Subject: Self-driving floor sweeper-scrubber

Hello,

We clean airport halls and shopping malls, and can't staff the night shifts. We need a self-driving machine, without a seat, that sweeps litter, scrubs the floor and leaves it dry in one pass. A cleaner walks behind it once to teach a route, and it then repeats the route alone. We expect to take 300 a year.

It should clean at least 2,000 m² an hour and run for 4 hours on a charge. Our depots have 24 V, 50 A chargers and eight hours overnight. It should use 70 litres of water between service stops and carry the dirty water back.

The floors are polished stone and tile, with door sills up to 10 mm high and dry ramps up to 7 degrees. Our tightest passage is 1,050 mm wide and 1,850 mm high. The machine must turn round in a corridor 1,900 mm wide. In the service lifts we have 1,700 mm of length, and 550 kg for the machine with its clean water full.

Travellers and children will be about. It must notice people, stairs and glass, stop if it touches anything, and have a stop button within the cleaner's reach. The stop functions must meet performance level d of ISO 13849-1. It must be easy to see from a distance.

Emptying and rinsing at the end of a shift must need no tools, and splashed water must not harm the electrics.

The works that will build it cuts, bends and welds steel, and does light plastics work. At this volume it can't carry large hardened moulds, and assembly is by hand on a single line.

Please send us a proposal.

Regards,
Head of Equipment

# The design

**From the floor area to width and pace**

2,000 m² an hour needs 0.56 m² a second. At 1.1 m/s, a brisk walk, a 660 mm path gives 0.66 × 1.1 × 3,600 = 2,610 m² an hour, which leaves a quarter for overlap and turns. A 500 mm path would need the same pace with no overlap at all, and going faster lengthens the stop in front of a child.

The worst load is a machine whose filler float has stuck, and whose clean tank was refilled to the brim before the dirty one was drained: 360 kg dry, 119 of clean water and 82 of dirty, 561 kg in all. About two thirds rests on the rear axle, so a rear wheel bears some 1,820 N.

**One wheel that drives and steers**

Car steering with a 45 degree lock turns the rear axle on a radius of 825 mm, and a U-turn then takes about 2.8 m. Two driven rear wheels would turn on the spot and grip better, but need two geared motors beside the water. I choose one driven front wheel, 250 × 80, that steers 90 degrees each way. The free rear wheels give odometry without drive slip.

On 7 degrees with 561 kg, the climb takes 671 N and rolling 110 N: 781 × 0.125 = 98 N m, against 100 rated. Steering on the spot takes about 0.8 × 1,850 N × 20 mm = 30 N m. A 150 W motor, 50:1 gearbox and 17 to 57 tooth chain give 60.

The fork turns on a hollow S355 kingpin in two 6008 bearings, 71 mm between centres. A peak of 200 N m pushes 1,600 N at the floor. The lower bearing then takes 1,600 × 402.5 / 71 = 9.1 kN, under its static rating of about 11 kN. The 40 mm pin with its 25 mm bore sees 530 N m / 5,330 mm³ = 100 MPa. The drive wheel's cables pass through that bore and twist there, and welded pins stop the fork just past 90 degrees.

The rear wheels run on pairs of 6205 bearings on 25 mm stub axles of S355. With 900 N sideways at the floor in a turn, these see (1,820 N × 38 mm + 900 N × 150 mm) / 1,534 mm³ = 133 MPa, against a yield of about 335 in bar this thick. Sill shocks and the notches at both shafts' shoulders come on top, so fatigue there has to be worked out.

**Scrubbing that also picks up litter**

Disc brushes would scrub the width but push litter aside, so a second sweeping unit would have to go ahead. Two 100 mm rollers that turn against each other scrub and throw litter into a tray. Two side brushes feed them from the flanks.

At full pressure the rollers carry 52 kg. Each needs about 255 N × 0.25 × 0.05 m = 3.2 N m, and its 370 W motor gives 3.7 through a 2.5:1 belt. That margin is thin, so roller current sets the pressure.

The deck hangs on parallel arms. A 750 N actuator lifts it 80 mm, with about 490 N of deck and brushes. Its head pin floats in slots against two springs, so the rollers follow the floor. Acetal skids, 13 mm up with new rollers, ride over sills.

**Getting the water back**

The squeegee's blade tips stand 864 mm apart, wider than the scrubbed path. In a bend a rigid squeegee would swing off the wet track, so this one trails on two 200 mm links with centring springs. A 500 W turbine draws the water up a 38 mm hose.

Stacking 120 litres of clean water on the recovery tank's 620 × 570 mm footprint would add 340 mm and lift the beacon to 1,990. So the clean tank is the lower body itself, a U round the battery and electrics. Both tanks are rotomoulded HDPE, which gives large hollow parts from cheap moulds. The process scatters by about 1%, or 12 mm over the body, so the mounting holes leave 7 mm each way.

Ten ties hold the clean tank's flat skins together; above the deck, one in a flank bears about 190 × 388 mm × 1.9 kPa = 140 N. The recovery tank is fluted: 17 kPa on a 130 mm flat of 9 mm wall bends it to about 1.8 MPa. The flat round its mouth is 296 mm wide and may see 9 MPa, about what HDPE bears for long, so it has to be tested, and ribbed if it creeps too far.

**Four hours of current**

Rollers take 27 A, turbine 21, travel 13, side brushes 3 and controls 5: 69 A, or 1,650 W. Lead batteries at 35 Wh/kg would weigh 190 kg and bring the machine to 588. A 314 Ah lithium iron phosphate pack weighs 57 kg and gives 314 × 0.9 / 69 = 4.1 hours. With every load at its rating the feed carries 134 A, through 35 mm² cable and a 175 A fuse. The deck's motor cables hang in loops, so that it can move.

**Seeing, touching, stopping**

A lidar on the roof finds the way and a flat one in the nose sees low obstacles. Depth cameras add height, and ultrasonic sensors find glass. Drop sensors meet the floor about 660 mm ahead of the drive wheel's axle; I estimate a stop from full speed at 430 mm. A safety edge round the nose, the stop button and a hood switch each have two channels into a bought PL d controller. It opens the contactor, removes drive torque and lets the spring brake close.

**Shells and steel without hard moulds**

The upper covers are vacuum-formed ABS, 3 or 4 mm thick, shaped to draw off a plug and trimmed by router. Their lugs are printed in ABS, so that solvent cement bonds them. The chassis is laser-cut S235, mostly 6 mm plate, welded with tube and powder coated. Deck and squeegee are stainless 304, because they live in detergent. Motors, actuators, bearings, brushes and sensors are bought.

**Building it and reaching inside**

Chassis first, then steering, deck, side brushes, battery and controllers, squeegee, body tank, rear wheels, recovery tank, covers from the rear forward. The tray slides out to the left, the strainer lifts out under the roof lid and the drain hose unclips. Each roller comes out behind a door with one star knob, and the squeegee comes off with two. A tray under the recovery tank and a hood over the board and computer shed drips.

**Verdicts**

- Area: to be tested. 2,610 m² an hour leaves 23% for overlap and turns, whose share has to be worked out on your routes.
- Taught route, litter pick-up and dry floor: to be tested. A hand wheel and a hold-to-run switch let the cleaner drive it.
- Run time: to be tested. On a level floor with a new battery I calculate 4.1 hours, which leaves 1.6 A for the new rear brakes and scanner. The brakes must therefore be held open at reduced current, and a few percent of ageing still uses up that margin. Would you then accept a top-up during the shift? Charging at 50 A takes 6.3 hours: met.
- Water: to be tested, since the float has only 3 litres to spare: 73 can be used with the filler shut at 95, and 82 recovered. The dirty tank therefore has room for all of one filling.
- Passage: met, 924 mm over the squeegee's end rollers, about 980 with it swung out, and 1,652 high. Length: met, 1,526 mm, or about 1,540 with the squeegee raised.
- Corridor: met, about 1,660 mm with the squeegee swung out.
- Lift load: met by estimate, 360 + 95 = 455 kg. Refilled to the brim without draining, the machine would weigh 561, which is 11 too much. The filler is therefore a float valve with a hose coupling, which shuts at 95 litres: 360 + 95 + 82 = 537 kg, with 73 usable instead of 97. The 24 litres left empty, over 0.26 m² in plan, put that level 92 mm under the inside of the tank's roof. The new brakes, edges and scanner may use up the 13 kg left, so until the machine has been weighed with them, its dirty water must be drained before the lift. A machine whose float has stuck must never use the lift undrained.
- Sills: to be tested. New rollers keep the skids 3 mm clear, and on worn ones the skids ride over. But from a standstill the rear wheels need 3,640 N × 0.385 = 1,400 N to climb 10 mm, or 175 N m of the drive's 200 peak, and a friction of 1,400 / 1,850 = 0.76, or more with the dirty tank empty. Polished stone may not give that, so the machine must take sills with a run-up, at a speed still to be set.
- Ramps: torque not shown, since 98 of 100 N m rests on an estimated rolling drag and the new brakes add weight; the motor's short-time rating must cover it. Grip to be tested. With the clean tank at its brim the front wheel keeps about 970 N on 7 degrees and must push 667, so it needs a friction of 0.7. If your ramps give less, the rear wheels must be driven too. Wet ramps are out, since only this wheel drives and brakes. Safe holding on a ramp: missed, since this wheel's brake alone needs a friction of 573 / 970 = 0.59. The rear wheels need spring brakes: they bear 3,690 N there, and holding 573 takes a friction of 0.16. Their seat in the hubs and their release by hand have to be worked out.
- People, stairs and glass: to be tested. Level d: to be calculated and tested for the button, edge and hood switch, each down to the contactor and brake, but missed for people and stairs, whose sensors bypass the PL d controller. The drop sensors only look ahead, and more are needed at flanks and tail. All of them and a safety scanner, reaching past the longest stop, which down a ramp exceeds 430 mm and is to be measured, must be fit for level d and act through a PL d controller with more inputs.
- Stopping on touch: missed at the flanks and tail, since the safety edge covers only the nose. Both need edges too, and so does the squeegee's back, which leads in reverse and can't yield. At full speed the nose misses it as well: its edge yields by less than 28 mm, and the stop takes 430. The scanner must therefore slow the machine before it can touch anything. A switch must also stop the machine when an impact frees the squeegee.
- Stop button: met, 1,300 mm up and about 490 ahead of the tail.
- Visibility: beacon and lights fitted, distance to be tested.
- Tool-free emptying and rinsing: met for the dirty tank, strainer, tray and rollers, and for emptying the clean tank. Each of its two sumps has a drain with a screw cap in its floor, which leaves about 4 mm of water; a plug in the wall beside the battery would leave 24, and would have to be reached under the chassis. Side brushes and blades still need a hex key.
- Splashes: to be tested.
- Works: met; the large plastic parts need only forming plugs and two rotational moulds. Assembly by hand on one line: not shown. The hours for 300 a year have to be added up, and the 57 kg battery needs a hoist.

Four more weak spots remain. Changing the battery is a workshop job. The hood's gas struts carry it only from about 32 degrees up. Stronger ones must hold it at any angle, and a hand latch must then keep it down on its seal and switch; their force has to be worked out. The tank's flanks will creep outward by an estimated 2 mm. In the tightest bends at full drag the blade may just miss the outermost jet's track. The computer therefore closes the water valve ahead of these; how early is to be tested.

The model that follows doesn't have the rear brakes, the further safety edges and drop sensors, the safety scanner, the level d sensors and their controller, the squeegee's switch, or the hood's stronger struts and latch. We won't release it until they are in.

design.py (build123d, millimetres) builds the pieces and their assembly, and ends with product, the parts list, where each made piece names the folder of its shop programs. Its other words: bodies: what moves as one, the first standing still; joins: how the copies of a body hold; joints: a tree, each at 0 in the pose drawn; after: joints that move first; stops: copies that meet at the end of a range; loops: pins that close a linkage; couples: gears, screws, belts and cables; followers: pushed along until they touch; rolls: how it runs on the floor; springs: their two ends; cables: drawn only; order: each copy with the way it comes from, and how far; show: about six seconds of the product at work; comes_out: pulls right out; along: threaded on before the wire is fixed; pushed: stays until it is moved on; carries: the load of its use; yearly: how many are made in a year; spec: the ratings, loads, sizes and flows of such a product; drives: what moves each axis; harnesses: wires and cables with their ends, holds and runs, cut to length. Part 1 of 6:

FILE: design.py
"""Autonomous sweeper-scrubber. x forward, y left, z up; the origin is on the floor under the rear axle."""

from collections import defaultdict
from contextlib import contextmanager
from functools import cache
from itertools import accumulate
from math import acos, atan2, cos, degrees, hypot, pi, radians, sin, sqrt, tan

from build123d import *


X, Y, Z = Vector(1, 0, 0), Vector(0, 1, 0), Vector(0, 0, 1)


def mirrored(corners):
    """The corners and their mirror images about v = 0."""
    return [*corners, *[(c[0], -c[1], *c[2:]) for c in reversed(corners) if c[1]]]


def rect(u0, u1, v0, v1, r=0):
    return [(u0, v0, r), (u1, v0, r), (u1, v1, r), (u0, v1, r)]


# ---------------------------------------------------------------- sizes of the outside
SIDE, WAIST = 425, 418  # half widths ahead of and behind the slanted crease
NOSE, TAIL = 1025, -427
FRONT_CORNER, REAR_CORNER = (788, 210), (-222, 228)  # centres of the corners in plan
SUMP_Z, FLOOR_Z, BODY_TOP, SEAM_Z = 190, 336, 724, 730
BODY_FRONT, PANEL_REAR = 788, 98
WELL_HALF, WELL_REAR = 295, -297  # the black body is a U-shaped tank round this well
TANK_WALL, VACUUM_WALL, SHELL_WALL, PANEL_WALL = 6, 9, 4, 3
ARCH_R, EDGE_R = 168, 11
TIE_X, TIE_Y, TIE_Z, TIE_D, TIE_LENGTH = range(-150, 611, 190), 100, 500, 25, 130  # ties hold the flat flanks and the tail to the well's wall
LUG_TONGUE, LUG_REACH = 5.5, 40  # a lower lug reaches in under the shell to an insert in the body's top
CREASE_CENTRE, CREASE_R, CREASE_WIDTH = (-800, -50), 1278, 40
GRIP_X, GRIP_Z, GRIP_DEPTH = (632, 742), 667, 30
DOOR_REAR, DOOR_Z, FINGER_AT, FINGER_R = 343, 450, (720, 431, 468), 33  # a finger scoop lies under the door's edge
SLOT_Z, SLOT_END, BUMPER_Z = (200, 252), 765, 144  # the flat lidar looks out through the slot
STAY_ANGLE, STAY_SCREW_Z, FRONT_SONAR_Z = 8, (160, 490), 586
LIGHT_ANGLES, LIGHT_Z = (33, 76), 672
NOSE_CAMERA_Z, NOSE_SONAR_Z, DROP_SENSOR_AT = 570, 420, (110, 475)  # sensors in the nose
CAMERA_WINDOW, CAMERA_FACE, CAMERA_FOAM, CAMERA_GAP = rect(-35, 35, -5.5, 5.5, 3.2), (76, 22), 3, 2.2
CAMERA_DEPTH, CAMERA_SPACER, CAMERA_SCREWS, DROP_DEPTH, DROP_SCREWS = 18, 18, [(-22.5, 0), (22.5, 0)], 30, [(-17, 0), (17, 0)]
SENSOR_X, COVER_STUD_Y, COVER_STUD = NOSE - SHELL_WALL - CAMERA_GAP - CAMERA_DEPTH - CAMERA_SPACER, 165, 60
LUG_Y, STAY_INSET, STAY_THICK, SIDES = 150, 4.25, 12, (-1, 1)
PEDESTAL, MAST, SPINNER_R, RIM_Z, HANDLE_D, HANDLE_BEND = 88, 242, 63.5, 31, 12, 24

# The dome is a superellipsoid whose walls lean in and whose ridge falls toward the nose.
DOME_REAR, DOME_MID, DOME_FRONT, DOME_HALF, DOME_HEIGHT = -435, 280, 1028, 427, 543
LEAN_REAR, LEAN_FRONT, LEAN_SIDE, RIDGE_FALL = 0.13, 0.225, 0.09, 0.058
FULL_REAR, FULL_FRONT, FULL_ACROSS, FULL_UP = (9.1, 4.2), (10.1, 4.6), (3.0, 2.1), 2.87  # at seam and top; at axle and nose
DOME_CENTRE = Vector(150, 0, 700)
LAP = PANEL_WALL + 0.2  # the rear shell lies this far under the panels
GUTTER_HALF, GUTTER_DEPTH, GUTTER_WALL, GUTTER_TURN = 11, 17, 2, (64, 221)  # under the front dome's rear edge
SHOULDER_TILT, SHOULDER_DRAW, SEAM_TILT = 35, 21, 48  # angles above level: a panel's layout, its draw and trim, the shells' trim
SHOULDER_FRONT = [(461, -1), (284, 290), (86, 512)]  # edges of a shoulder panel in its own plane
SHOULDER_REAR = [(-236, 403), (48, 168), (224, -1)]
SHOULDER_SCREWS = [(232, 17), (433, 17), (137, 116), (358, 146), (18, 216), (264, 280), (-212, 428), (-81, 476), (72, 491)]
SHOULDER_SONAR, SONAR_PITCH = (319, 28), 28
POD_CENTRE, POD_RADII, POD_DIP = Vector(22, -318, 1086), (132, 114, 82), 22
FACET_AT, FACET_WAY = Vector(66, -404, 1082), Vector(0.52, -0.83, -0.2).normalized()
SCOOP_AT, SCOOP_R, SCOOP_LIP = Vector(92, -363, 1052), 62, 7  # the dished nose of a pod, ahead of its camera
CAP_TOP, CONSOLE_SLOPE, CONSOLE_KNEE = 1278, 16, -66
LIDAR_X, MAST_AT, WHEEL_AT, SCREEN_AT = 92, (112, -120), (-160, -150), (-140, 35)
STOP_AT, KEY_AT, AERIAL_AT = (62, 118), (8, 118), (-24, -70)
DRIVE_SWITCH_AT = (-34, 72)  # held forward or back to drive by hand
PEDESTAL_BOLTS = [(LIDAR_X + dx, dy) for dx in (-51, 51) for dy in (-51, 51)]
MAST_BOLTS = [(MAST_AT[0] + dx, MAST_AT[1]) for dx in (-21, 21)]
HANDLE_FEET = [(-48, 482), (-184, 446)]
HOSE_BEARING, HOSE_D, HOSE_Z = 150, 46, 694  # the drain hose stands in a groove in the left rear corner
HOSE_BEND, HOSE_RIB, HOSE_NOTCH = 92, 10, 50  # the ribbed hose bears an inner radius of one diameter, and lies on one and a half
CLEAN_DRAIN_AT = (-374, -286)

# ---------------------------------------------------------------- sizes of the running gear
WHEEL_R, WHEEL_WIDTH, WHEEL_IN, RIM_R, POCKETS = 150, 80, 350, 125, 5
WHEEL_FACE, WHEEL_WEB = 76, [(36.5, 66, 6), (115.5, 66, 6)]
BRUSH_Y, BRUSH_R, BRUSH_TILT = 262, 172, 4  # a side brush leans forward, so that only its leading arc sweeps
SKIRT_X, SKIRT_Y = (162, 392), 402
BLADE_CENTRE, BLADE_R, BLADE_SPAN = (75, 0), 511, 57
FRONT_BLADE_CENTRE, FRONT_BLADE_R, FRONT_BLADE_SPAN = (194, 0), 589, 44  # its tips meet the rear blade and close the suction chamber
END_ROLLER_AT, CASTER_AT, CASTER_TRAIL, CASTER_R = (-240, 410), (-425, 268), 28, 20
BEAM_TOP, BLADE_TOP, STRAP_Z, ROLLER_POST, TAB_ANGLE = 62, 58, 42, 26, 50
LIP, SQUEEGEE_TILT = 4, 1.5  # at work the beam is level and the lips are laid back by 4 from end to end; it stands raised until their tips just touch
BLADE_SCREWS, FRONT_BLADE_SCREWS = (-44, -22, 0, 22, 44), (-34, -17, 0, 17, 34)

PLATE, BEND_R, BUSH_FLANGE, PIVOT_GRIP = 6, 8, 1.8, 8
SIDE_FLOAT = 2  # the right pivots locate deck and squeegee; the left ones float this far each way, for the scatter of the weldments
HUB, HUB_FLANGE, HUB_BORE = 20, 2.5, 18  # pivots that are tilted by their load have a long hub with a bush at each end
UNDER_Z = FLOOR_Z - PLATE
RAIL_X, RAIL_Y, RAIL_TOP, CHEEK_Y, AXLE_END, ODOMETER_R = (-220, 920), 265, 396, 282, 335, 42
TUBE, SHELF_Z, PORTAL_X, PORTAL_TOP, POST_X, NOSE_BAR_X = 25, 665, 92, 1160, 740, 892
STEER_X, DRIVE_R, CROWN_Z, FORK_Y, FORK_CABLE_Z, CHAIN_Z = 825, 125, 300, 48, 270, 412
KINGPIN_TOP, KINGPIN_BORE, LINER, GLAND_D, BUNDLE_D = 450, 25, 38, 25, 13.5
CLIP_AT, CLIP_REACH = (848, -55, SHELF_Z - TUBE), 18  # the screw of the P-clip that holds the drive wheel's bundle above the kingpin
DRIVE_MOTOR_D, DRIVE_BOLT_R, STEER_BOLT_R, PINION_SCREW_Z = 130, 77, 35, CHAIN_Z + 5.2 - 14
CHAIN_PITCH, STEER_TEETH, PINION_Y, STEER_MOTOR_Z = 9.525, (17, 57), -167, 431
STEER_STOPS, STEER_STOP_D = [(-50, -72), (50, -72)], 20  # from the steering axis
DECK_X, DECK_HALF, DECK_TOP, ROLLER_GAP, ROLLER_R, ROLLER_MOTOR_Z = 277, 334, 121, 104, 50, 180
PULLEY_D, BELT_Y, BELT_HALF, JETS = (22, 55), 364, 9.4, range(-300, 301, 60)
PULLEY_HUB, PULLEY_SCREW = 22, 17
DECK_SILL, SKID_Z, SKID_THICK, SKID_SCREWS = 17, (13, 36), 35, [(-90, 26), (-18, 26)]  # once worn by 13, the bristles let the skids down: steel and belts stay 4 and 6 clear
LINK, DECK_PINS, DECK_DROP, DECK_LUG_Y, DECK_LIFT = 200, [(414, 168), (414, 224)], 40, 110, 80
LINK_REACH = sqrt(LINK**2 - DECK_DROP**2)
DECK_RAM_X, SQUEEGEE_RAM_X, RAM_FOOT_Z, RAM_HEAD_Z, RAM_FLOAT = 350, -170, 161, 471, 15
DECK_FLOAT, DECK_PRESS, SPRING_Y, SPRING_FOOT_Z = 45, 30, 41, 356
SPRING_WIRE, SPRING_D, SPRING_COILS, SPRING_FREE = 2.5, 20, 28, 100  # two tension springs of 2.3 N/mm pull the deck actuator's head pin down
SPRING_FITTED = RAM_HEAD_Z - SPRING_FOOT_Z - 10
YOKE_PIN, YOKE_HALF, YOKE_SET, TRAIL_AT, SWING, SQUEEGEE_STROKE = (-52, 130), 104, 6, (-110, 70), 25, (-8, 16)
LINK_Z = BEAM_TOP + PLATE + HUB_FLANGE
YOKE_Z, YOKE_SEAT = LINK_Z + HUB + HUB_FLANGE, YOKE_HALF + 1.6
RAISED = Pos(YOKE_PIN[0], 0, YOKE_PIN[1]) * Rot(0, SQUEEGEE_TILT, 0) * Pos(-YOKE_PIN[0], 0, -YOKE_PIN[1])
BUFFER_X = TRAIL_AT[0] - (TRAIL_AT[1] * cos(radians(SWING)) - 30) / sin(radians(SWING))
BUFFERS = [(BUFFER_X, 2 * k * TRAIL_AT[1]) for k in (0, -1, 1)]
CLAMP_AT, SPOUT_X = (-392, 150), -415
CENTRING_POSTS, CENTRING_Z, CENTRING_POST_D = [(-192, 32), (-324, 248)], 122, 12  # on the yoke, on the carrier
CENTRING_WIRE, CENTRING_D, CENTRING_COILS, CENTRING_FREE = 3.5, 35, 31, 158  # two opposed tension springs of 1.35 N/mm hold the blade on the wet track in a turn of radius 300, against up to 100 N of drag
CENTRING_FITTED = (Vector(*CENTRING_POSTS[1]) - Vector(*CENTRING_POSTS[0])).length - CENTRING_POST_D
HANGER_Y, ARM_REACH, ARM_DROP, ARM_Z, ARM_STOP_R = 174, 272, 205, 124, 45
ARM_PIN = (450, (ARM_REACH + BRUSH_R) * sin(radians(BRUSH_TILT)) + ARM_DROP * cos(radians(BRUSH_TILT)))
ARM_FLOAT, PEG_R, PEG_D = (-4, 6), 60, 12  # the leading bristles can sink by 30; a peg on the deck's lower link lifts the arm
DOME_PIN, DOME_HINGE_Y, DOME_STOP_R, DOME_OPEN = (980, 790), 110, 45, 75
STRUT_FOOT, STRUT_HEAD, STRUT_Y = (NOSE_BAR_X, 680), (885, 845), 138  # two gas struts of 60 N carry the dome from 32 degrees up, and damp the rest of its way down
REST_X, REST_MAGNET_Y, DOME_SWITCH_Y = 520, 385, 327
DOME_SWITCH_BOLTS = [(REST_X + dx, DOME_SWITCH_Y) for dx in (-22, 22)]
LID_PIN, LID_OPEN, LID_ARM_HALF, LID_BLOCK_HALF = (778, 1142), 88, 21, 27.4
LID_FRAME = Plane((335, 0, 1237), x_dir=(cos(radians(6.5)), 0, -sin(radians(6.5))), z_dir=(sin(radians(6.5)), 0, cos(radians(6.5))))
LID_FRAME_LENGTH, LID_FRAME_HALF, LID_FRAME_LAP, LID_RIB = 335, 135, 73, 12
RECOVERY_X, RECOVERY_HALF, RECOVERY_Z, MOUTH_X = (240, 860), 285, (SHELF_Z + 3, 1130), 470
FLUTE_DEPTH, SIDE_FLUTES, END_FLUTE, TOP_FLUTE, FLOOR_RIBS = 26, (390, 550, 710), 85, 180, (-170, 0, 170)
TURBINE_AT, INLET_Z, DRAIN_AT, FULL_AT = (-165, 1064), 1060, (180, 706), (165, 950)  # the full switch trips 40 under the basket, and under the level at which the air snaps the ball shut
TURBINE_X, FAN_LENGTH, PIPE_LENGTH, PIPE_STUB, CAGE_X = 166, 74, 180, 34, 420
SUMP_PORT, EMPTY_AT, FILLER_AT, SUCTION_X, EXHAUST_X = (-215, 228), (100, 372), (540, -358), -250, 240
FILL_DEPTH = 98  # under the body's top: there the filler's float shuts, at 95 litres
BATTERY_X, BATTERY_TOP, BOARD_AT, COMPUTER_AT = (-100, 170), 586, (35, 20), (35, -160)
DRIVER_AT, CLEANER_AT, CONVERTER_AT, CONTACTOR_AT, FUSE_AT = (660, -50), (490, -70), (640, 130), (480, 160), (270, 180)
PUMP_AT, VALVE_AT, SAFETY_AT, SCANNER_X, LIDAR_SUPPLY_X = (-100, -190), (55, -190), (345, -180), 995, 19
ISOLATOR_AT, CHARGER_AT = (440, 570), (600, 570)
BODY_BOLTS = mirrored([(170, 350), (450, 350), (730, 350), (-360, 90)])
TANK_PLAY = 7  # each way at a tank's bolts, for 1% of scatter in shrinkage and for warm water
PANEL_STUDS, PANEL_CATCHES, CATCH_Z, POST_AT = [(200, 391), (600, 391)], (128, 660), 264, (945, 200)
COVER_BOLTS = [(x, y) for x in (BATTERY_X[0] - 20, BATTERY_X[1] + 20) for y in (-100, 100)]
STEER_BOLTS = [(STEER_X + dx, PINION_Y + dy) for dx in (-88, 88) for dy in (-28, 28)]
HEAD_BOLT_R, GUARD_HALF, GUARD_Y, GUARD_TOP = 51, 93, (PINION_Y - 43.5, 96), 458
GUARD_BOLTS = [(STEER_X + dx, GUARD_Y[1] + 14) for dx in (-68, 68)]
SHELF_BOLTS, RECOVERY_BOLTS = mirrored([(244, RAIL_Y), (860, RAIL_Y)]), mirrored([(330, END_FLUTE), (770, END_FLUTE)])
SERVICE_BOLTS, HOOD_BOLTS, POLE_COVER_BOLTS = [(420, 365), (720, 365)], [(-85, -66), (-85, 111)], [(-2, 140), (18, 140)]
# The tray's section passes under the front of the left tyre: heel, floor, front wall, lip, top of the back
TRAY_SECTION, TRAY_Y, TRAY_MAGNET = [(103, 29), (103, 19), (170, 19), (170, 62), (186, 88), (150, 88)], (-326.5, 338.5), (148, 42)
# On a deck side, from the deck's middle
GUARD_PILLARS, DOOR_PILLARS, SKIRT_SCREWS = [(-97, 98), (-62, 175)], [(44, 141), (105, 141)], [(-105, 141), (-30, 141)]
DOOR_PINS, DOOR_KNOB, PILLAR = [(29, 111), (108, 106)], (72, 172), 48
GROMMETS = mirrored([(255, 70), (600, 215), (-190, 100), (930, 80)])
FOOT_X, FOOT_REACH, FOOT_WALL = 258, 40, DOME_HALF - SHELL_WALL + 0.4
FOOT_BOLTS = mirrored([(FOOT_X, FOOT_WALL - LAP - FOOT_REACH)])
BOARD_SIZE, BOARD_HOLES = (220, 130), [(x, y) for x in (-104, 0, 104) for y in (-59, 0, 59) if x or y]
TOWER_Y, EYE_Y, FEED_Y, SPRAY_AT, SPOUT = 21.5, 10.5, -50, (393.5, 60), 70
INSERT_D, INSERT_DEPTH, COVER_D = 20, 22, 280
FOAM, FOAM_GAP = 6, 4  # the inserts stand this far proud, and stop the squeeze of the gaskets
MOUTH_D, COVER_KNOB_R, TURBINE_BOLT_R, KEYWAY = 170, 120, 58, rect(-4, 4, 413, 433, 4)
BASKET_R, BASKET_DEPTH, SADDLE_REACH, SADDLE_HALF = (76, 84), 140, 96, 28
HOSE_HOLES = [(SUCTION_X, 0), (EXHAUST_X, -125)]
MUFFLER_END = (TURBINE_X - 36, TURBINE_AT[0], TURBINE_AT[1] - 190)
BEARINGS = {6002: (15, 32, 9), 6205: (25, 52, 15), 6008: (40, 68, 15)}
PITCH = {3: 0.5, 4: 0.7, 5: 0.8, 6: 1, 8: 1.25, 10: 1.5, 12: 1, 25: 1.5}  # M12 and M25 are the fine threads of sensors and glands
# Flanged units: place, screw spacing along x and y
FLANGED = {"Drive controller": (DRIVER_AT, 80, 190), "Cleaning controller": (CLEANER_AT, 90, 230), "Safety controller": (SAFETY_AT, 130, 0), "Converter": (CONVERTER_AT, 130, 0), "Contactor": (CONTACTOR_AT, 80, 0), "Main fuse": (FUSE_AT, 110, 0), "Control fuse": ((680, 205), 76, 0), "Pump": (PUMP_AT, 60, 80), "Water valve": (VALVE_AT, 0, 50), "Computer": (COMPUTER_AT, 210, 80)}
CASES = {"Drive controller": (110, 170, 50), "Cleaning controller": (120, 210, 50), "Safety controller": (110, 64, 40), "Converter": (110, 70, 36), "Contactor": (60, 56, 70), "Main fuse": (90, 36, 26), "Control fuse": (58, 26, 22), "Pump": (130, 62, 64), "Water valve": (36, 34, 60), "Computer": (190, 120, 52)}
BATTERY_POLES, BATTERY_BUS = [(140, 205), (60, 205)], (-50, 180)
# Sockets and studs on top of the units: plug, x, y
SOCKETS = {
    "Drive controller": {"B+": ("ring M6", 30, 65), "B-": ("ring M6", -30, 65), "traction": ("SB50", 30, 18), "feedback": ("Micro-Fit 2x3", 30, -15), "steering": ("Mini-Fit 2x3", 30, -60), "drive bus": ("JST XH 3", -30, -60), "torque off": ("JST XH 4", -30, -25)},
    "Cleaning controller": {"B+": ("ring M6", -30, 85), "B-": ("ring M6", 30, 85), "roller 1": ("XT60", -38, -20), "roller 2": ("XT60", -38, 30), "turbine": ("XT60", -38, -80), "brush 1": ("JST VH 2", 40, -40), "brush 2": ("JST VH 2", 40, 30), "deck": ("JST VH 2", 0, 5), "squeegee": ("JST VH 2", 0, -50), "cleaning bus": ("JST XH 3", 30, -85)},
    "Safety controller": {"safety link": ("Micro-Fit 2x6", -25, 16), "safe outputs": ("JST XH 4", 30, 16), "stop": ("M8 4", -35, -14), "dome": ("M8 4", 0, -14), "edge": ("M8 4", 35, -14)},
    "Converter": {"supply": ("XT60", -35, 10), "board": ("JST VH 2", 0, -10), "computer": ("JST VH 2", 35, -10), "remote": ("JST XH 2", 16, 20)},
    "Contactor": {"in": ("ring M8", -16, 12), "out": ("ring M8", 16, -12), "coil": ("JST XH 4", -16, -16)},
    "Main fuse": {"in": ("ring M8", -30, 0), "out": ("ring M8", 30, 0)},
    "Control fuse": {"in": ("ring M6", -18, 0), "out": ("ring M6", 18, 0)},
    "Computer": {"power": ("JST VH 2", 75, 35), "computer bus": ("JST XH 3", -70, 35), "aerial": ("SMA", -25, 30), "lidar": ("M12 8", 25, -30), "scanner": ("M12 8", 70, -30), "camera 1": ("USB-A", -20, -30), "camera 2": ("USB-A", 25, 30), "camera 3": ("USB-A", 50, 2), "screen": ("USB-C", -65, -30)},
}
# Headers of the vehicle board, from J1 on: JST series, x, y, nets from pin 1
BOARD_PLUGS = {
    "supply": ("VH", 94, -40, "VIN GND"),
    "drive CAN": ("XH", 94, -16, "CAN_H CAN_L GND"),
    "cleaning CAN": ("XH", 94, 14, "CAN_H CAN_L GND"),
    "computer CAN": ("XH", -22, -52, "CAN_H CAN_L GND"),
    "coil": ("XH", 94, 38, "SAFE COIL MIRROR GND KEY ENABLE REMOTE REMOTE_0"),
    "front": ("XH", 68, 52, "+5V GND TRIG3 ECHO3 +5V GND TRIG4 ECHO4 +24V LIGHTS +24V LIGHTS"),
    "safety": ("PH", 53, -52, "+24V GND SAFE GND ENABLE MIRROR BUMP BACK_OFF LEFT_A LEFT_B RIGHT_A RIGHT_B"),
    "right shoulder": ("XH", 26, -52, "+5V GND TRIG1 ECHO1 +24V LINES"),
    "left shoulder": ("XH", -26, 52, "+5V GND TRIG2 ECHO2 +24V LINES GND"),
    "right chassis": ("XH", -72, -52, "WATER+ PUMP WATER+ VALVE +5V GND RIGHT_A RIGHT_B"),
    "left chassis": ("PH", -76, 52, "+5V GND LEFT_A LEFT_B EMPTY GND"),
    "console": ("XH", -94, 28, "+24V KEY REMOTE REMOTE_0 +5V GND WHEEL_A WHEEL_B FORWARD REVERSE GND"),
    "beacon": ("PH", -94, -22, "+24V BEACON LIDAR+ GND"),
    "tank": ("PH", 76, -52, "FULL GND GND"),
    "nose": ("PH", 20, 38, "+5V GND TRIG5 ECHO5 +5V GND DROP1 +5V GND DROP2 LIDAR+ GND GND"),
    "battery CAN": ("XH", -28, 37, "CAN_H CAN_L GND"),
}
# Mounts for cable ties, by the piece that they are stuck to: place, way out of the face, way of the bundle
MOUNTS = {
    "Chassis plate-1": {
        "minus mount": ((370, 135, FLOOR_Z), Z, X), "middle mount": ((380, 105, FLOOR_Z), Z, X), "front mount": ((545, 75, FLOOR_Z), Z, X), "CAN mount": ((578, -70, FLOOR_Z), Z, Y),
        "right deck mount": ((325, -70, FLOOR_Z), Z, X), "left deck mount": ((325, 70, FLOOR_Z), Z, X), "right loop mount": ((175, -70, UNDER_Z), -Z, X), "left loop mount": ((175, 70, UNDER_Z), -Z, X),
        "pump mount": ((-135, -105, UNDER_Z), -Z, X), "valve mount": ((10, -115, UNDER_Z), -Z, X), "sump mount": ((-190, 170, UNDER_Z), -Z, Y), "hose mount": ((380, -165, UNDER_Z), -Z, X),
        "scanner mount": ((925, 140, UNDER_Z), -Z, Y), "edge mount": ((930, -125, UNDER_Z), -Z, Y),
    },
    "Battery cover-1": {
        "control mount": ((BATTERY_X[1] + 2.5, 90, 540), X, Z), "cover front mount": ((BATTERY_X[1] + 2.5, -72, 545), X, Z), "cover top mount": ((35, -72, BATTERY_TOP + 2), Z, X),
        "right rear mount": ((BATTERY_X[0] - 2.5, -100, 500), -X, Z), "left rear mount": ((BATTERY_X[0] - 2.5, 100, 500), -X, Z),
        "link mount": ((BATTERY_X[1] + 2.5, -30, 530), X, Z), "cross mount": ((BATTERY_X[1] + 2.5, 30, 565), X, Y),
    },
    "Rail-1": {"right rail mount": ((560, 20 - RAIL_Y, 378), Y, X), "rail top mount": ((300, -RAIL_Y, RAIL_TOP), Z, X), "edge rail mount 1": ((530, -RAIL_Y, RAIL_TOP), Z, X), "edge rail mount 2": ((830, 20 - RAIL_Y, 378), Y, X)},
    "Rail-2": {"left rail mount": ((560, RAIL_Y - 20, 378), -Y, X)},
    "Shelf bar-1": {"stop mount 1": ((260, -RAIL_Y, SHELF_Z - TUBE), -Z, X), **{f"right bar mount {k}": ((x, TUBE / 2 - RAIL_Y, SHELF_Z - TUBE / 2), Y, X) for k, x in enumerate((320, 540, 760), 1)}},
    "Shelf bar-2": {"dome mount": ((358, RAIL_Y, SHELF_Z - TUBE), -Z, Y), **{f"left bar mount {k}": ((x, RAIL_Y - TUBE / 2, SHELF_Z - TUBE / 2), -Y, X) for k, x in enumerate((220, 490, 760), 1)}},
    "Portal post-1": {
        "low post mount": ((PORTAL_X + TUBE / 2, -RAIL_Y, 550), X, Z), "high post mount": ((PORTAL_X + TUBE / 2, -RAIL_Y, 760), X, Z), "right post mount": ((PORTAL_X, TUBE / 2 - RAIL_Y, 830), Y, Z),
        "data mount 1": ((PORTAL_X - TUBE / 2, -RAIL_Y, 890), -X, Z), "data mount 2": ((PORTAL_X - TUBE / 2, -RAIL_Y, 1030), -X, Z),
        **{f"stop mount {k}": ((PORTAL_X + TUBE / 2, -RAIL_Y, z), X, Z) for k, z in enumerate((860, 1070), 2)},
    },
    "Portal post-2": {f"left post mount {k}": ((PORTAL_X - TUBE / 2, RAIL_Y, z), -X, Z) for k, z in enumerate((830, 1040), 1)},
    "Cross bar-1": {
        "left roof mount": ((PORTAL_X, 175, PORTAL_TOP - TUBE), -Z, Y), "right roof mount": ((PORTAL_X, -25, PORTAL_TOP - TUBE), -Z, Y),
        **{f"data mount {k}": ((PORTAL_X - TUBE / 2, y, PORTAL_TOP - TUBE / 2), -X, Y) for k, y in enumerate((-175, -60, 210), 3)},
        **{f"stop mount {k}": ((PORTAL_X + TUBE / 2, y, PORTAL_TOP - TUBE / 2), X, Y) for k, y in enumerate((-200, 50), 4)},
    },
    "Cross bar-2": {"left nose mount": ((NOSE_BAR_X, 170, SHELF_Z - TUBE), -Z, Y), "middle nose mount": ((NOSE_BAR_X, 60, SHELF_Z - TUBE), -Z, Y), "right nose mount": ((NOSE_BAR_X, -200, SHELF_Z - TUBE), -Z, Y)},
}
# Half sizes and depth of a socket's mouth, by its plug
MOUTHS = {"M8 4": (5.7, 5.7, 7), "M8 3": (5.7, 5.7, 7), "Micro-Fit 2x6": (9.9, 4, 6), "SB50": (18, 8.2, 15), "XT60": (8.2, 4.5, 8), "Micro-Fit 2x3": (5.4, 4, 6), "Mini-Fit 2x3": (7.4, 5.3, 9), "JST XH 2": (4, 3.2, 5), "JST XH 3": (5.3, 3.2, 5), "JST XH 4": (6.5, 3.2, 5), "JST VH 2": (4.4, 4.7, 7), "M12 8": (8, 8, 9), "SMA": (4.2, 4.2, 4), "JST PH 2": (3.1, 2.45, 4.5), "JST PH 3": (4.1, 2.45, 4.5), "JST PH 4": (5.1, 2.45, 4.5), "USB-A": (6.3, 2.6, 12), "USB-C": (4.4, 1.6, 6.5)}
PINS = {"SB50": (7, -8, 8), "XT60": (3.5, -3.6, 3.6), "M12 8": (7, 0), "M8 4": (5, 0), "M8 3": (5, 0)}

# ---------------------------------------------------------------- sketch and feature helpers
ALONG = {"x": X, "y": Y, "z": Z}


def point(axis, level, u, v):
    """A sketch's point (u, v): (y, z) across x, (x, z) across y, (x, y) across z."""
    return Vector(*{"x": (level, u, v), "y": (u, level, v), "z": (u, v, level)}[axis])


def via(u, v):
    """In an outline: the way between the two neighbours is an arc through this point."""
    return (u, v, "arc")


def polar(r, angle, centre=(0, 0)):
    return (centre[0] + r * cos(radians(angle)), centre[1] + r * sin(radians(angle)))


def ring_of(count, r, start=0, centre=(0, 0)):
    return [polar(r, start + 360 * k / count, centre) for k in range(count)]


def outline(corners, axis="z", level=0):
    """A sketch through corners (u, v) or (u, v, radius)."""
    spots, nodes = [point(axis, level, *c[:2]) for c in corners], []
    for k, (corner, spot) in enumerate(zip(corners, spots)):
        if len(corner) == 2 or corner[2] in (0, "arc"):
            nodes.append((spot, corner[2:] == ("arc",)))
            continue
        a, b = (spots[k - 1] - spot).normalized(), (spots[(k + 1) % len(spots)] - spot).normalized()
        half, r = acos(a.dot(b)) / 2, corner[2]
        nodes += [(spot + a * (r / tan(half)), False), (spot + (a + b).normalized() * (r / sin(half) - r), True), (spot + b * (r / tan(half)), False)]
    edges = []
    for k, (spot, on_arc) in enumerate(nodes):
        after, next_on_arc = nodes[(k + 1) % len(nodes)]
        if on_arc:
            edges.append(Edge.make_three_point_arc(nodes[k - 1][0], spot, after))
        elif not next_on_arc and (after - spot).length > 1e-6:
            edges.append(Edge.make_line(spot, after))
    return Face(Wire(edges))


def folded(line, thickness, radius):
    """The section of a bent sheet: one face follows the line, the other lies to its left."""
    spots = [Vector(*p) for p in line]
    ways = [(b - a).normalized() for a, b in zip(spots, spots[1:])]
    near, far = [], []
    for spot, a, b in zip(spots, [ways[0], *ways], [*ways, ways[-1]]):
        turn, other = a.cross(b).Z, spot + Z.cross(a + b) * (thickness / (1 + a.dot(b)))
        radii = (0, 0) if abs(turn) < 1e-9 else (radius + thickness, radius) if turn > 0 else (radius, radius + thickness)
        near.append((spot.X, spot.Y, radii[0]))
        far.append((other.X, other.Y, radii[1]))
    return near + far[::-1]


def moved_in(corners, w):
    """An anticlockwise outline of corners (u, v, radius), moved in by w."""
    spots, moved = [Vector(*c[:2]) for c in corners], []
    for k, (spot, corner) in enumerate(zip(spots, corners)):
        a, b = (spot - spots[k - 1]).normalized(), (spots[(k + 1) % len(spots)] - spot).normalized()
        spot += Z.cross(a + b) * (w / (1 + a.dot(b)))
        moved.append((spot.X, spot.Y, corner[2] + (-w if a.cross(b).Z > 0 else w)))
    return moved


def sector(r0, r1, a0, a1, centre=(0, 0), round_ends=False):
    """A piece of a ring; with round ends, a curved slot."""
    mid, tips = (a0 + a1) / 2, [[via(*polar((r1 - r0) / 2, a + turn, polar((r0 + r1) / 2, a, centre)))] * round_ends for a, turn in ((a0, -90), (a1, 90))]
    return [polar(r1, a0, centre), via(*polar(r1, mid, centre)), polar(r1, a1, centre), *tips[1], polar(r0, a1, centre), via(*polar(r0, mid, centre)), polar(r0, a0, centre), *tips[0]]


def pad(axis, start, end, corners, mode=Mode.ADD):
    """Extrudes an outline along an axis."""
    return extrude(outline(corners, axis, start), amount=end - start, dir=ALONG[axis], mode=mode)


def pocket(axis, start, end, corners):
    return pad(axis, start, end, corners, Mode.SUBTRACT)


def boss(axis, start, end, d, *centres, mode=Mode.ADD):
    """Extrudes circles along an axis; without centres, one on the axis."""
    circles = [Face(Wire.make_circle(d / 2, Plane(point(axis, start, *c), z_dir=ALONG[axis]))) for c in centres or [(0, 0)]]
    return extrude(circles, amount=end - start, dir=ALONG[axis], mode=mode)


def holes(axis, start, end, d, *centres):
    return boss(axis, start, end, d, *centres, mode=Mode.SUBTRACT)


def turned(profile, mode=Mode.ADD):
    """Revolves a profile of (radius, z) about z."""
    return revolve(outline(profile, "y"), Axis.Z, mode=mode)


def pierce(spots, reach=9):
    """Drills through a shell: (diameter, plane on its surface) for each hole."""
    add([Solid.make_cylinder(d / 2, 2 * reach, seat.offset(-reach)) for d, seat in spots], mode=Mode.SUBTRACT, clean=False)


def trim(corners, plane, start, end, mode=Mode.SUBTRACT):
    """Routs a shell along an outline, square to the plane."""
    extrude(plane * outline(corners, "z", start), amount=end - start, dir=plane.z_dir, mode=mode, clean=False)


# ---------------------------------------------------------------- the sculpted surfaces
# A form is a function of a point: about its distance from the surface, negative inside.
def ease(value, start, end):
    t = min(max((value - start) / (end - start), 0), 1)
    return t * t * t * (10 - 15 * t + 6 * t * t)


def blend(a, b, width):
    """The lesser of two, with a fillet of about that width where they meet."""
    return min(a, b) - max(width - abs(a - b), 0) ** 3 / (6 * width * width)


def dome_level(x, y, z):
    rise = z - SEAM_Z
    up = max(rise, 0) / (DOME_HEIGHT - RIDGE_FALL * x)
    end, lean, (low, high) = (DOME_REAR, LEAN_REAR, FULL_REAR) if x < DOME_MID else (DOME_FRONT, LEAN_FRONT, FULL_FRONT)
    along, across = abs(x - DOME_MID) / (abs(end - DOME_MID) - lean * rise), abs(y) / (DOME_HALF - LEAN_SIDE * rise)
    return (along ** (low + (high - low) * up) + across ** (FULL_ACROSS[0] + (FULL_ACROSS[1] - FULL_ACROSS[0]) * x / 1000) + up**FULL_UP) ** 0.3 - 1


def dome(x, y, z):
    level = dome_level(x, y, z)
    return level / (hypot(dome_level(x + 1, y, z) - level, dome_level(x, abs(y) + 1, z) - level, dome_level(x, y, z + 1) - level) + 1e-9)


def rear_form(x, y, z):
    """The dome, sunk under the panels, with the crease behind them and the groove for the drain hose."""
    behind = ((SHOULDER_REAR[2][0] - x) - 0.85 * (z - SEAM_Z)) / 1.3
    crease = 4 * ease(behind, 0, 55) * ease(z, 980, 780)
    out, aside = polar(hypot(x - DOME_CENTRE.X, y), degrees(atan2(y, x - DOME_CENTRE.X)) - HOSE_BEARING)
    groove = 30 * ease(abs(aside), 62, 8) * ease(z, 1160, 1080) * (out > 0)
    return dome(x, y, z) + LAP + crease + groove


def shoulder_form(x, y, z):
    """The dome with a pod on each shoulder; a flat facet looks forward and down over a scoop."""
    dx, dy, dz = x - POD_CENTRE.X, -abs(y) - POD_CENTRE.Y, z - POD_CENTRE.Z
    u, w = polar(hypot(dx, dz), degrees(atan2(dz, dx)) + POD_DIP)
    pod = 95 * (sum(abs(d / r) ** 2.4 for d, r in zip((u, dy, w), POD_RADII)) ** (1 / 2.4) - 1)
    facet = (Vector(x, -abs(y), z) - FACET_AT).dot(FACET_WAY)
    r = hypot(x - SCOOP_AT.X, -abs(y) - SCOOP_AT.Y, z - SCOOP_AT.Z)
    lip = SCOOP_LIP * ease(r, SCOOP_R + 26, SCOOP_R) * ease(r, SCOOP_R - 40, SCOOP_R)
    return blend(dome(x, y, z) - lip, -blend(-pod, -facet, 10), 34)


@cache
def wheel_seat():
    return Plane(land(dome, Vector(*WHEEL_AT, 1300), -Z), x_dir=(cos(radians(CONSOLE_SLOPE)), 0, sin(radians(CONSOLE_SLOPE))), z_dir=(-sin(radians(CONSOLE_SLOPE)), 0, cos(radians(CONSOLE_SLOPE))))


def cap_form(x, y, z):
    """The dome with a flat for the lidar, a slope for the screen and a dished seat for the hand wheel."""
    def beyond(x0, x1, y0, y1, r):
        return hypot(max(x0 + r - x, x - x1 + r, 0), max(y0 + r - y, y - y1 + r, 0)) - r

    top = blend(CAP_TOP, CAP_TOP + (x - CONSOLE_KNEE) * tan(radians(CONSOLE_SLOPE)), 4)
    edge = blend(beyond(-62, 196, -168, 160, 75), beyond(-222, 40, -76, 148, 45), 30)
    mound = blend(dome(x, y, z), z - top - blend(0, -edge, 16), 14)
    dish = ease(hypot(x - WHEEL_AT[0], y - WHEEL_AT[1]), 56, 28)
    return mound + dish * ((Vector(x, y, z) - wheel_seat().origin).dot(wheel_seat().z_dir) - mound) if dish else mound


def land(form, start, way):
    """Where a line from a point outside meets the form."""
    (x, y, z), (dx, dy, dz), far = start, way, 0
    gap = lambda t: form(x + t * dx, y + t * dy, z + t * dz)
    near = far
    while (g := gap(far)) > 0:
        near, far = far, far + min(max(0.7 * g, 2), 40)
    for _ in range(6):
        near, far = ((near + far) / 2, far) if gap((near + far) / 2) > 0 else (near, (near + far) / 2)
    return start + way * (near + (far - near) * gap(near) / (gap(near) - gap(far)))


def normal(form, spot):
    x, y, z = spot
    return Vector(form(x + 0.5, y, z) - form(x - 0.5, y, z), form(x, y + 0.5, z) - form(x, y - 0.5, z), form(x, y, z + 0.5) - form(x, y, z - 0.5)).normalized()


def seat_on(form, start, way, along=X):
    """The tangent plane where a line meets the form."""
    spot = land(form, start, way)
    out = normal(form, spot)
    return Plane(spot, x_dir=along - out * along.dot(out), z_dir=out)


def spaced(*marks):
    """Stations from marks (start, step, next, step, ..., end)."""
    stations = [marks[0]]
    for start, step, end in zip(marks[::2], marks[1::2], marks[2::2]):
        count = max(round((end - start) / step), 1)
        stations += [start + (end - start) * (k + 1) / count for k in range(count)]
    return stations


def around(form, bearing, height):
    """The point of the form at that bearing and angle of height from the dome's centre."""
    reach = 1 / hypot(cos(radians(bearing)) / 700, sin(radians(bearing)) / 480)
    way = Vector(*polar(reach * cos(radians(height)), bearing), 560 * sin(radians(height)))
    return land(form, DOME_CENTRE + way * 1.45, -way.normalized())


def surface(grid):
    """The loft through a spline on each row of points."""
    steps = [sum((row[k + 1] - row[k]).length for row in grid) / len(grid) for k in range(len(grid[0]) - 1)]
    return Shell.make_loft([Wire([Edge.make_spline(row, parameters=[0, *accumulate(steps)])]) for row in grid]).face()


def sheet(form, grid, wall, lift=0):
    """A formed sheet of even wall under a grid of points on the form."""
    normals = [[normal(form, p) for p in row] for row in grid]
    outer, inner = (surface([[p + n * offset for p, n in zip(*rows)] for rows in zip(grid, normals)]) for offset in (lift, lift - wall))
    rim = [Face.make_surface_from_curves(a, b) for a, b in zip(outer.edges(), inner.edges())]
    return Solid(Shell([outer, inner, *rim])).fix()


def trim_to(form, seat, half_u, half_v, depth, fine=1):
    """Cuts a bonded block back to that depth under the form."""
    grid = [[land(form, seat.from_local_coords((u, v, 40)), -seat.z_dir) for u in spaced(-half_u, half_u / 3 / fine, half_u)] for v in spaced(-half_v, half_v / 2 / fine, half_v)]
    add(sheet(form, grid, 45, 45 - depth), mode=Mode.SUBTRACT, clean=False)


def shoulder_plane(side, tilt=SHOULDER_TILT):
    """The plane of a shoulder panel; side is -1 on the right."""
    return Plane((0, side * DOME_HALF, SEAM_Z), x_dir=X, z_dir=(0, side * cos(radians(tilt)), sin(radians(tilt))))


def handed(corners, side):
    return [(c[0], -side * c[1], *c[2:]) for c in corners]


def shoulder_seat(side, u, v, form=dome):
    plane = shoulder_plane(side)
    return seat_on(form, plane.from_local_coords((u, -side * v, 300)), -plane.z_dir)


def screw_seats(side):
    return [shoulder_seat(side, *spot, shoulder_form) for spot in SHOULDER_SCREWS]


def handle_seats():
    return [shoulder_seat(1, *foot, shoulder_form) for foot in HANDLE_FEET]


def camera_seat(side):
    way, slant = Vector(FACET_WAY.X, -side * FACET_WAY.Y, FACET_WAY.Z), Vector(0.38, 0, 0.92)
    return Plane((FACET_AT.X, -side * FACET_AT.Y, FACET_AT.Z), x_dir=slant - way * slant.dot(way), z_dir=way)


def projector_seat(side):
    return seat_on(shoulder_form, Vector(-34, side * 480, 1060), Y * -side)


def screen_seat():
    return seat_on(cap_form, Vector(*SCREEN_AT, 1300), -Z)


def beside(seat, dx, dy=0):
    return Plane(seat.from_local_coords((dx, dy, 0)), x_dir=seat.x_dir, z_dir=seat.z_dir)


def cap_edge(gap=0):
    return mirrored([(246 + gap, 196 + gap, 70 + gap), (60, 226 + gap, 500), (-266 - gap, 216 + gap, 70 + gap)])


def seen_from(tilt, corners):
    """Corners of a panel's layout, carried over the dome into the plane of another tilt."""
    return [(c[0], shoulder_plane(-1, tilt).to_local_coords(shoulder_seat(-1, *c[:2]).origin).Y, *c[2:]) for c in corners]


def arcs(three, ahead=0):
    """An edge of the panel as four arcs."""
    arc = Edge.make_three_point_arc(*three)
    return [((arc @ (k / 8)).X + ahead, (arc @ (k / 8)).Y, *["arc"] * (k % 2)) for k in range(9)]


def shoulder_edge(side):
    return handed(seen_from(SHOULDER_DRAW, [*arcs(SHOULDER_FRONT), (-105, 500, 200), (-226, 455, 15), *arcs(SHOULDER_REAR)]), side)


def dome_side_cut(side):
    edge = seen_from(SEAM_TILT, [(470, -16), *arcs(SHOULDER_FRONT, 3), (70, 534)])
    return handed([*edge, (-80, edge[-1][1]), (-80, edge[0][1])], side)


def shell_side_cuts(side):
    """The front edge, the service window under the panel, and the sonar's window."""
    edge = seen_from(SEAM_TILT, [(465, -16), *arcs(SHOULDER_FRONT, -2), (65, 534)])
    windows = [[(305, 135, 20), (195, 330, 30), (60, 468, 30), (-140, 425, 30), (-150, 372, 15), (0, 246, 20), (60, 230, 20), (175, 135, 20)], rect(286, 352, 11, 54, 10)]
    return [handed(cut, side) for cut in ([*edge, (620, edge[-1][1] + 25), (620, edge[0][1])], *[seen_from(SEAM_TILT, w) for w in windows])]


def hose_notch():
    """Outline and plane of the notch behind the drain hose's bend"""
    out, foot = Vector(*polar(1, HOSE_BEARING), 0), Vector(DOME_CENTRE.X, 0, SEAM_Z)
    return rect(-28, 28, -40, HOSE_NOTCH, 27), Plane(land(rear_form, foot + out * 700, -out), x_dir=Z.cross(out), z_dir=out + Z * tan(radians(SEAM_TILT)))


def camera_slot(side):
    plane = shoulder_plane(side, SHOULDER_DRAW)
    return [(*tuple(plane.to_local_coords(camera_seat(side).from_local_coords((u, v, 0))))[:2], r) for u, v, r in CAMERA_WINDOW]


SHELL_TOP_CUT = mirrored([(640, 244), (118, 244, 6), (86, 218, 6), (56, 218, 6), (40, 200, 10), (-244, 194, 50)])
LID_EDGE = mirrored([(252, 218, 25), (560, 205, 500), (752, 140, 95)])
HATCH = mirrored([(320, 185, 30), (555, 180, 400), (727, 122, 75)])
CATCH_X = 288
CATCH_HOLE = rect(CATCH_X - 9, CATCH_X + 9, -9, 9, 9)  # for the lid's magnets
SCREEN_CUTOUT = rect(SCREEN_AT[0] - 45.5, SCREEN_AT[0] + 46.5, SCREEN_AT[1] - 77, SCREEN_AT[1] + 77, 6)


def panel_form(side):
    """The shoulder as it lies on its forming plug."""
    c, s = cos(radians(SHOULDER_DRAW)), sin(radians(SHOULDER_DRAW))
    return lambda u, v, w: shoulder_form(u, DOME_HALF + side * v * s + w * c, SEAM_Z - side * v * c + w * s)


def shoulder_grid(side):
    return [[land(panel_form(side), Vector(u, -side * v * (1 - 0.09 * ease(u, 0, -330)), 300), -Z) for u in spaced(-250, 18, -160, 11, -138, 7, 185, 13, 212, 22, 476)] for v in spaced(-16, 22, 210, 13, 250, 7, 490, 10, 542)]


def cap_grid():
    return [[land(cap_form, Vector(x, y, 1300), -Z) for x in spaced(-278, 8, 258)] for y in spaced(-238, 9, -212, 5, -95, 9, 135, 5, 212, 9, 238)]


def lid_grid():
    return [[land(dome, Vector(x, y, 1300), -Z) for x in spaced(238, 24, 766)] for y in spaced(-232, 19, 232)]


def shoulder_holes(side):
    sonar = shoulder_seat(side, *SHOULDER_SONAR)
    spots = [(10, projector_seat(side)), *[(5.5, seat) for seat in screw_seats(side)], *[(22, beside(sonar, k * SONAR_PITCH / 2)) for k in SIDES], *[(6.6, seat) for seat in handle_seats() if side > 0]]
    return [(d, Plane(shoulder_plane(side, SHOULDER_DRAW).location.inverse() * seat.location)) for d, seat in spots]


def clip_seat():
    """On the floor of the groove, under the drain hose's top end."""
    below, top = hose_line()[-2:]
    return seat_on(rear_form, (below + top) / 2, -normal(dome, (below + top) / 2), top - below)


def handle_backs():
    """Where the handle's screws meet the rear shell."""
    return [Plane(land(rear_form, seat.origin, -seat.z_dir), z_dir=seat.z_dir) for seat in handle_seats()]


def shell_holes():
    return [*[(6, seat.offset(-LAP)) for side in SIDES for seat in screw_seats(side)], (6, clip_seat()), *[(6.6, seat) for seat in handle_backs()]]


def cap_holes():
    flat = [(50, (LIDAR_X, 0)), (12, MAST_AT), (22.25, STOP_AT), (22.25, KEY_AT), (22.25, DRIVE_SWITCH_AT), (12, AERIAL_AT), *[(6.6, s) for s in PEDESTAL_BOLTS + MAST_BOLTS]]
    return [*[(d, Plane((*s, CAP_TOP))) for d, s in flat], (20, wheel_seat())]


def make_front_dome():
    with BuildPart() as part:
        add(sheet(dome, [[around(dome, b, h) for b in spaced(-114, 3, -42, 1.5, 42, 3, 114)] for h in spaced(0, 2.5, 83)], SHELL_WALL), clean=False)
        trim(rect(-200, 1100, -500, 500), Plane.XY, 600, SEAM_Z)
        for side in SIDES:
            trim(dome_side_cut(side), shoulder_plane(side, SEAM_TILT), -40, 400)
        trim(cap_edge(3), Plane.XY, 1150, 1300)
        for opening in (HATCH, CATCH_HOLE):
            trim(opening, Plane.XY, 1100, 1300)
    return part.part

def make_rear_shell():
    with BuildPart() as part:
        add(sheet(rear_form, [[around(rear_form, b, h) for b in spaced(48, 2, 134, 0.8, 160, 2, 312)] for h in spaced(0, 2, 72)], SHELL_WALL), clean=False)
        trim(rect(-500, 700, -500, 500), Plane.XY, 600, SEAM_Z)
        for side in SIDES:
            for corners in shell_side_cuts(side):
                trim(corners, shoulder_plane(side, SEAM_TILT), -40, 400)
        trim(SHELL_TOP_CUT, Plane.XY, 1100, 1300)
        trim(*hose_notch(), -40, 80)
        pierce(shell_holes())
    return part.part


def shoulder_panel(side):
    with BuildPart() as part:
        add(sheet(panel_form(side), shoulder_grid(side), PANEL_WALL), clean=False)
        trim(shoulder_edge(side), Plane.XY, -2, 300, Mode.INTERSECT)
        trim(camera_slot(side), Plane.XY, 0, 300)
        pierce(shoulder_holes(side))
    return part.part


def make_right_shoulder_panel():
    return shoulder_panel(-1)


def make_left_shoulder_panel():
    return shoulder_panel(1)


def make_console_cap():
    with BuildPart() as part:
        add(sheet(cap_form, cap_grid(), PANEL_WALL), clean=False)
        trim(cap_edge(), Plane.XY, 1184, 1300, Mode.INTERSECT)
        trim(SCREEN_CUTOUT, Plane.XY, 1200, 1300)
        pierce(cap_holes())
    return part.part


def make_roof_lid():
    with BuildPart() as part:
        add(sheet(dome, lid_grid(), PANEL_WALL, lift=LAP + 0.3), clean=False)
        trim(LID_EDGE, Plane.XY, 1050, 1300, Mode.INTERSECT)
    return part.part


def gutter_section(spot, way):
    """Its back is stuck under the rear shell or the console cap; the shut dome presses its lip down."""
    for _ in range(3):
        spot -= normal(dome, spot) * dome(*spot)
    out, half, wall = normal(dome, spot), GUTTER_HALF, GUTTER_WALL
    aft = out.cross(way).normalized()
    heel = land(dome, spot + aft * half + out * 10, -out)
    back, on_cap = LAP + SHELL_WALL, ease(abs(heel.Y), 222, 214)
    if on_cap:
        back += on_cap * (PANEL_WALL - (land(cap_form, heel + out * 30, -out) - heel).dot(out) - back)
    lip, floor = SHELL_WALL - 0.3, GUTTER_DEPTH
    corners = [(half, back), (half, floor), (-half, floor), (-half, lip), (wall - half, lip), (wall - half, floor - wall), (half - 2 * wall, floor - wall), (half - 2 * wall, back)]
    return [spot + aft * u - out * depth for u, depth in corners]


def make_roof_gutter():
    """A rubber channel under the whole seam between the dome and the fixed roof; it empties down both flanks. Drawn as it is laid"""
    on_top = lambda x, y: land(dome, Vector(x, -y, 1300), -Z)
    front, side, r = cap_edge(1.5)[0]
    half = [*[(shoulder_seat(-1, u, max(v, 4)).origin, 500) for u, v, *_ in arcs(SHOULDER_FRONT, 1.5)[:-1]], (on_top(*GUTTER_TURN), GUTTER_HALF + 2), (on_top(150, 213), 300), (on_top(front, side), r), (on_top(front, 90), 300)]
    corners = [*half, *[(Vector(p.X, -p.Y, p.Z), radius) for p, radius in half[::-1]]]
    path = Wire(FilletPolyline(*[p for p, _ in corners], radius=[radius for _, radius in corners[1:-1]]).edges())
    turn = path.param_at_point(min(path.edges().filter_by(GeomType.CIRCLE), key=lambda e: (round(e.radius), e.center().Y)) @ 0.5) * path.length
    runs = spaced(0, 25, turn - 70, 8, turn - 30, 3, turn + 30, 10, path.length / 2)
    runs += [path.length - run for run in runs[-2::-1]]
    sections = [gutter_section(path @ (run / path.length), path % (run / path.length)) for run in runs]
    rails = [Edge.make_spline(list(rail), parameters=runs) for rail in zip(*sections)]
    ends = [Face(Wire.make_polygon(sections[k])) for k in (0, -1)]
    with BuildPart() as part:
        add(Solid(Shell([*[Face.make_surface_from_curves(a, b) for a, b in zip(rails, rails[1:] + rails[:1])], *ends])).fix(), clean=False)
    return part.part


def make_camera_gasket():
    """Closed-cell foam, sticky on both faces, seals a camera behind its window"""
    with BuildPart() as part:
        add(slab(*CAMERA_FACE, 0, CAMERA_FOAM, 10))
        pocket("z", 0, CAMERA_FOAM, rect(-34, 34, -6.5, 6.5, 6))
    return part.part


def make_camera_cradle():
    """Cemented behind a pod's facet, which is z = 0; the camera lies between its cheeks on two screws"""
    seat, cheek = -CAMERA_GAP - CAMERA_DEPTH, CAMERA_FACE[1] / 2 + 0.2
    half = [(cheek, seat), (cheek, -0.1), (21, -0.1), (21, -3), (cheek + 4, -6), (cheek + 4, seat - 4, 2)]
    with BuildPart() as part:
        pad("x", -28, 28, [*half, *[(-u, *rest) for u, *rest in half[::-1]]])
        holes("z", seat - 4, seat, 3.4, *CAMERA_SCREWS)
        pocket("z", seat - 4, seat, rect(-10, 10, -7, 7, 4))
    return part.part


# ---------------------------------------------------------------- the black body
def end_arcs(tip, corner, half, inset=0):
    """One end in plan: the radius of its corners, the radius of its bow, and the angle from the x axis at which they meet."""
    r, depth = half - corner[1], abs(tip - corner[0])
    bow = (corner[1] ** 2 + depth**2 - r**2) / (2 * (depth - r))
    return r - inset, bow - inset, degrees(atan2(corner[1], bow - depth))


def end_line(tip, corner, half, inset=0, start=90):
    """That end from the right side round to the left; start is the corner's angle at which it begins."""
    (r, _, meet), way = end_arcs(tip, corner, half, inset), 1 if tip > 0 else -1
    on = lambda a, side: (corner[0] + way * r * cos(radians(a)), side * (corner[1] + r * sin(radians(a))))
    return [on(start, -1), via(*on((start + meet) / 2, -1)), on(meet, -1), via(tip - way * inset, 0), on(meet, 1), via(*on((start + meet) / 2, 1)), on(start, 1)]


def nose_line(inset=0, start=89):
    return end_line(NOSE, FRONT_CORNER, SIDE, inset, start)


def corner_seat(side, angle, z, inset=0):
    """The tangent plane on a front corner, that many degrees round from the side; its x is up."""
    out = Vector(sin(radians(angle)), side * cos(radians(angle)), 0)
    return Plane(Vector(FRONT_CORNER[0], side * FRONT_CORNER[1], z) + out * (SIDE - FRONT_CORNER[1] - inset), x_dir=Z, z_dir=out)


def nose_seat(y, z):
    """The tangent plane on the front cover's bow; its x is up."""
    bow = end_arcs(NOSE, FRONT_CORNER, SIDE)[1]
    out = Vector(sqrt(bow**2 - y**2), y, 0)
    return Plane(Vector(NOSE - bow, 0, z) + out, x_dir=Z, z_dir=out)


def tail_seat(y, z):
    """The tangent plane on the tail's bow; its x is up."""
    bow = end_arcs(TAIL, REAR_CORNER, WAIST)[1]
    out = Vector(-sqrt(bow**2 - y**2), y, 0)
    return Plane(Vector(TAIL + bow, 0, z) + out, x_dir=Z, z_dir=out)


def lug_seat(side, z):
    return tail_seat(side * LUG_Y, z)


def insert_pockets(seats, w, root_r=2):
    """Pins in the mould, over which the wall grows into closed bosses: no insert reaches the water."""
    r, depth = INSERT_D / 2 + w, INSERT_DEPTH + w
    root = [(r + root_r, 0), (r + root_r, -w), (r, -w, root_r)] if w else [(r, 0)]
    for seat in seats:
        revolve(seat * outline([(0, 0), *root, (r, -depth, r - 1), (0, -depth)], "y"), Axis(seat.origin, seat.z_dir), mode=Mode.SUBTRACT)


def tie_seats():
    """Inside the outer skin, facing the well."""
    flank = lambda x: SIDE if hypot(x - CREASE_CENTRE[0], TIE_Z - CREASE_CENTRE[1]) > CREASE_R else WAIST
    seats = [Plane((x, side * flank(x), TIE_Z), z_dir=Y * side) for side, end in zip(SIDES, (BODY_FRONT, DOOR_REAR)) for x in TIE_X if x < end]
    return [-seat.offset(-TANK_WALL) for seat in seats + [tail_seat(side * TIE_Y, TIE_Z) for side in SIDES]]


def tie_holes():
    well = lambda x, y, z: max(abs(y) - WELL_HALF, WELL_REAR - x)
    return [(TIE_D, Plane(land(well, seat.origin, seat.z_dir), z_dir=seat.z_dir)) for seat in tie_seats()]


def make_tank_tie():
    """In place of a kiss-off, which a two-part mould can't draw: its tip is spin-welded to the outer skin through a hole in the well's wall,
    and its stub is then welded into that hole with hot air and rod"""
    with BuildPart() as part:
        boss("z", 0, TIE_LENGTH, TIE_D)
    return part.part
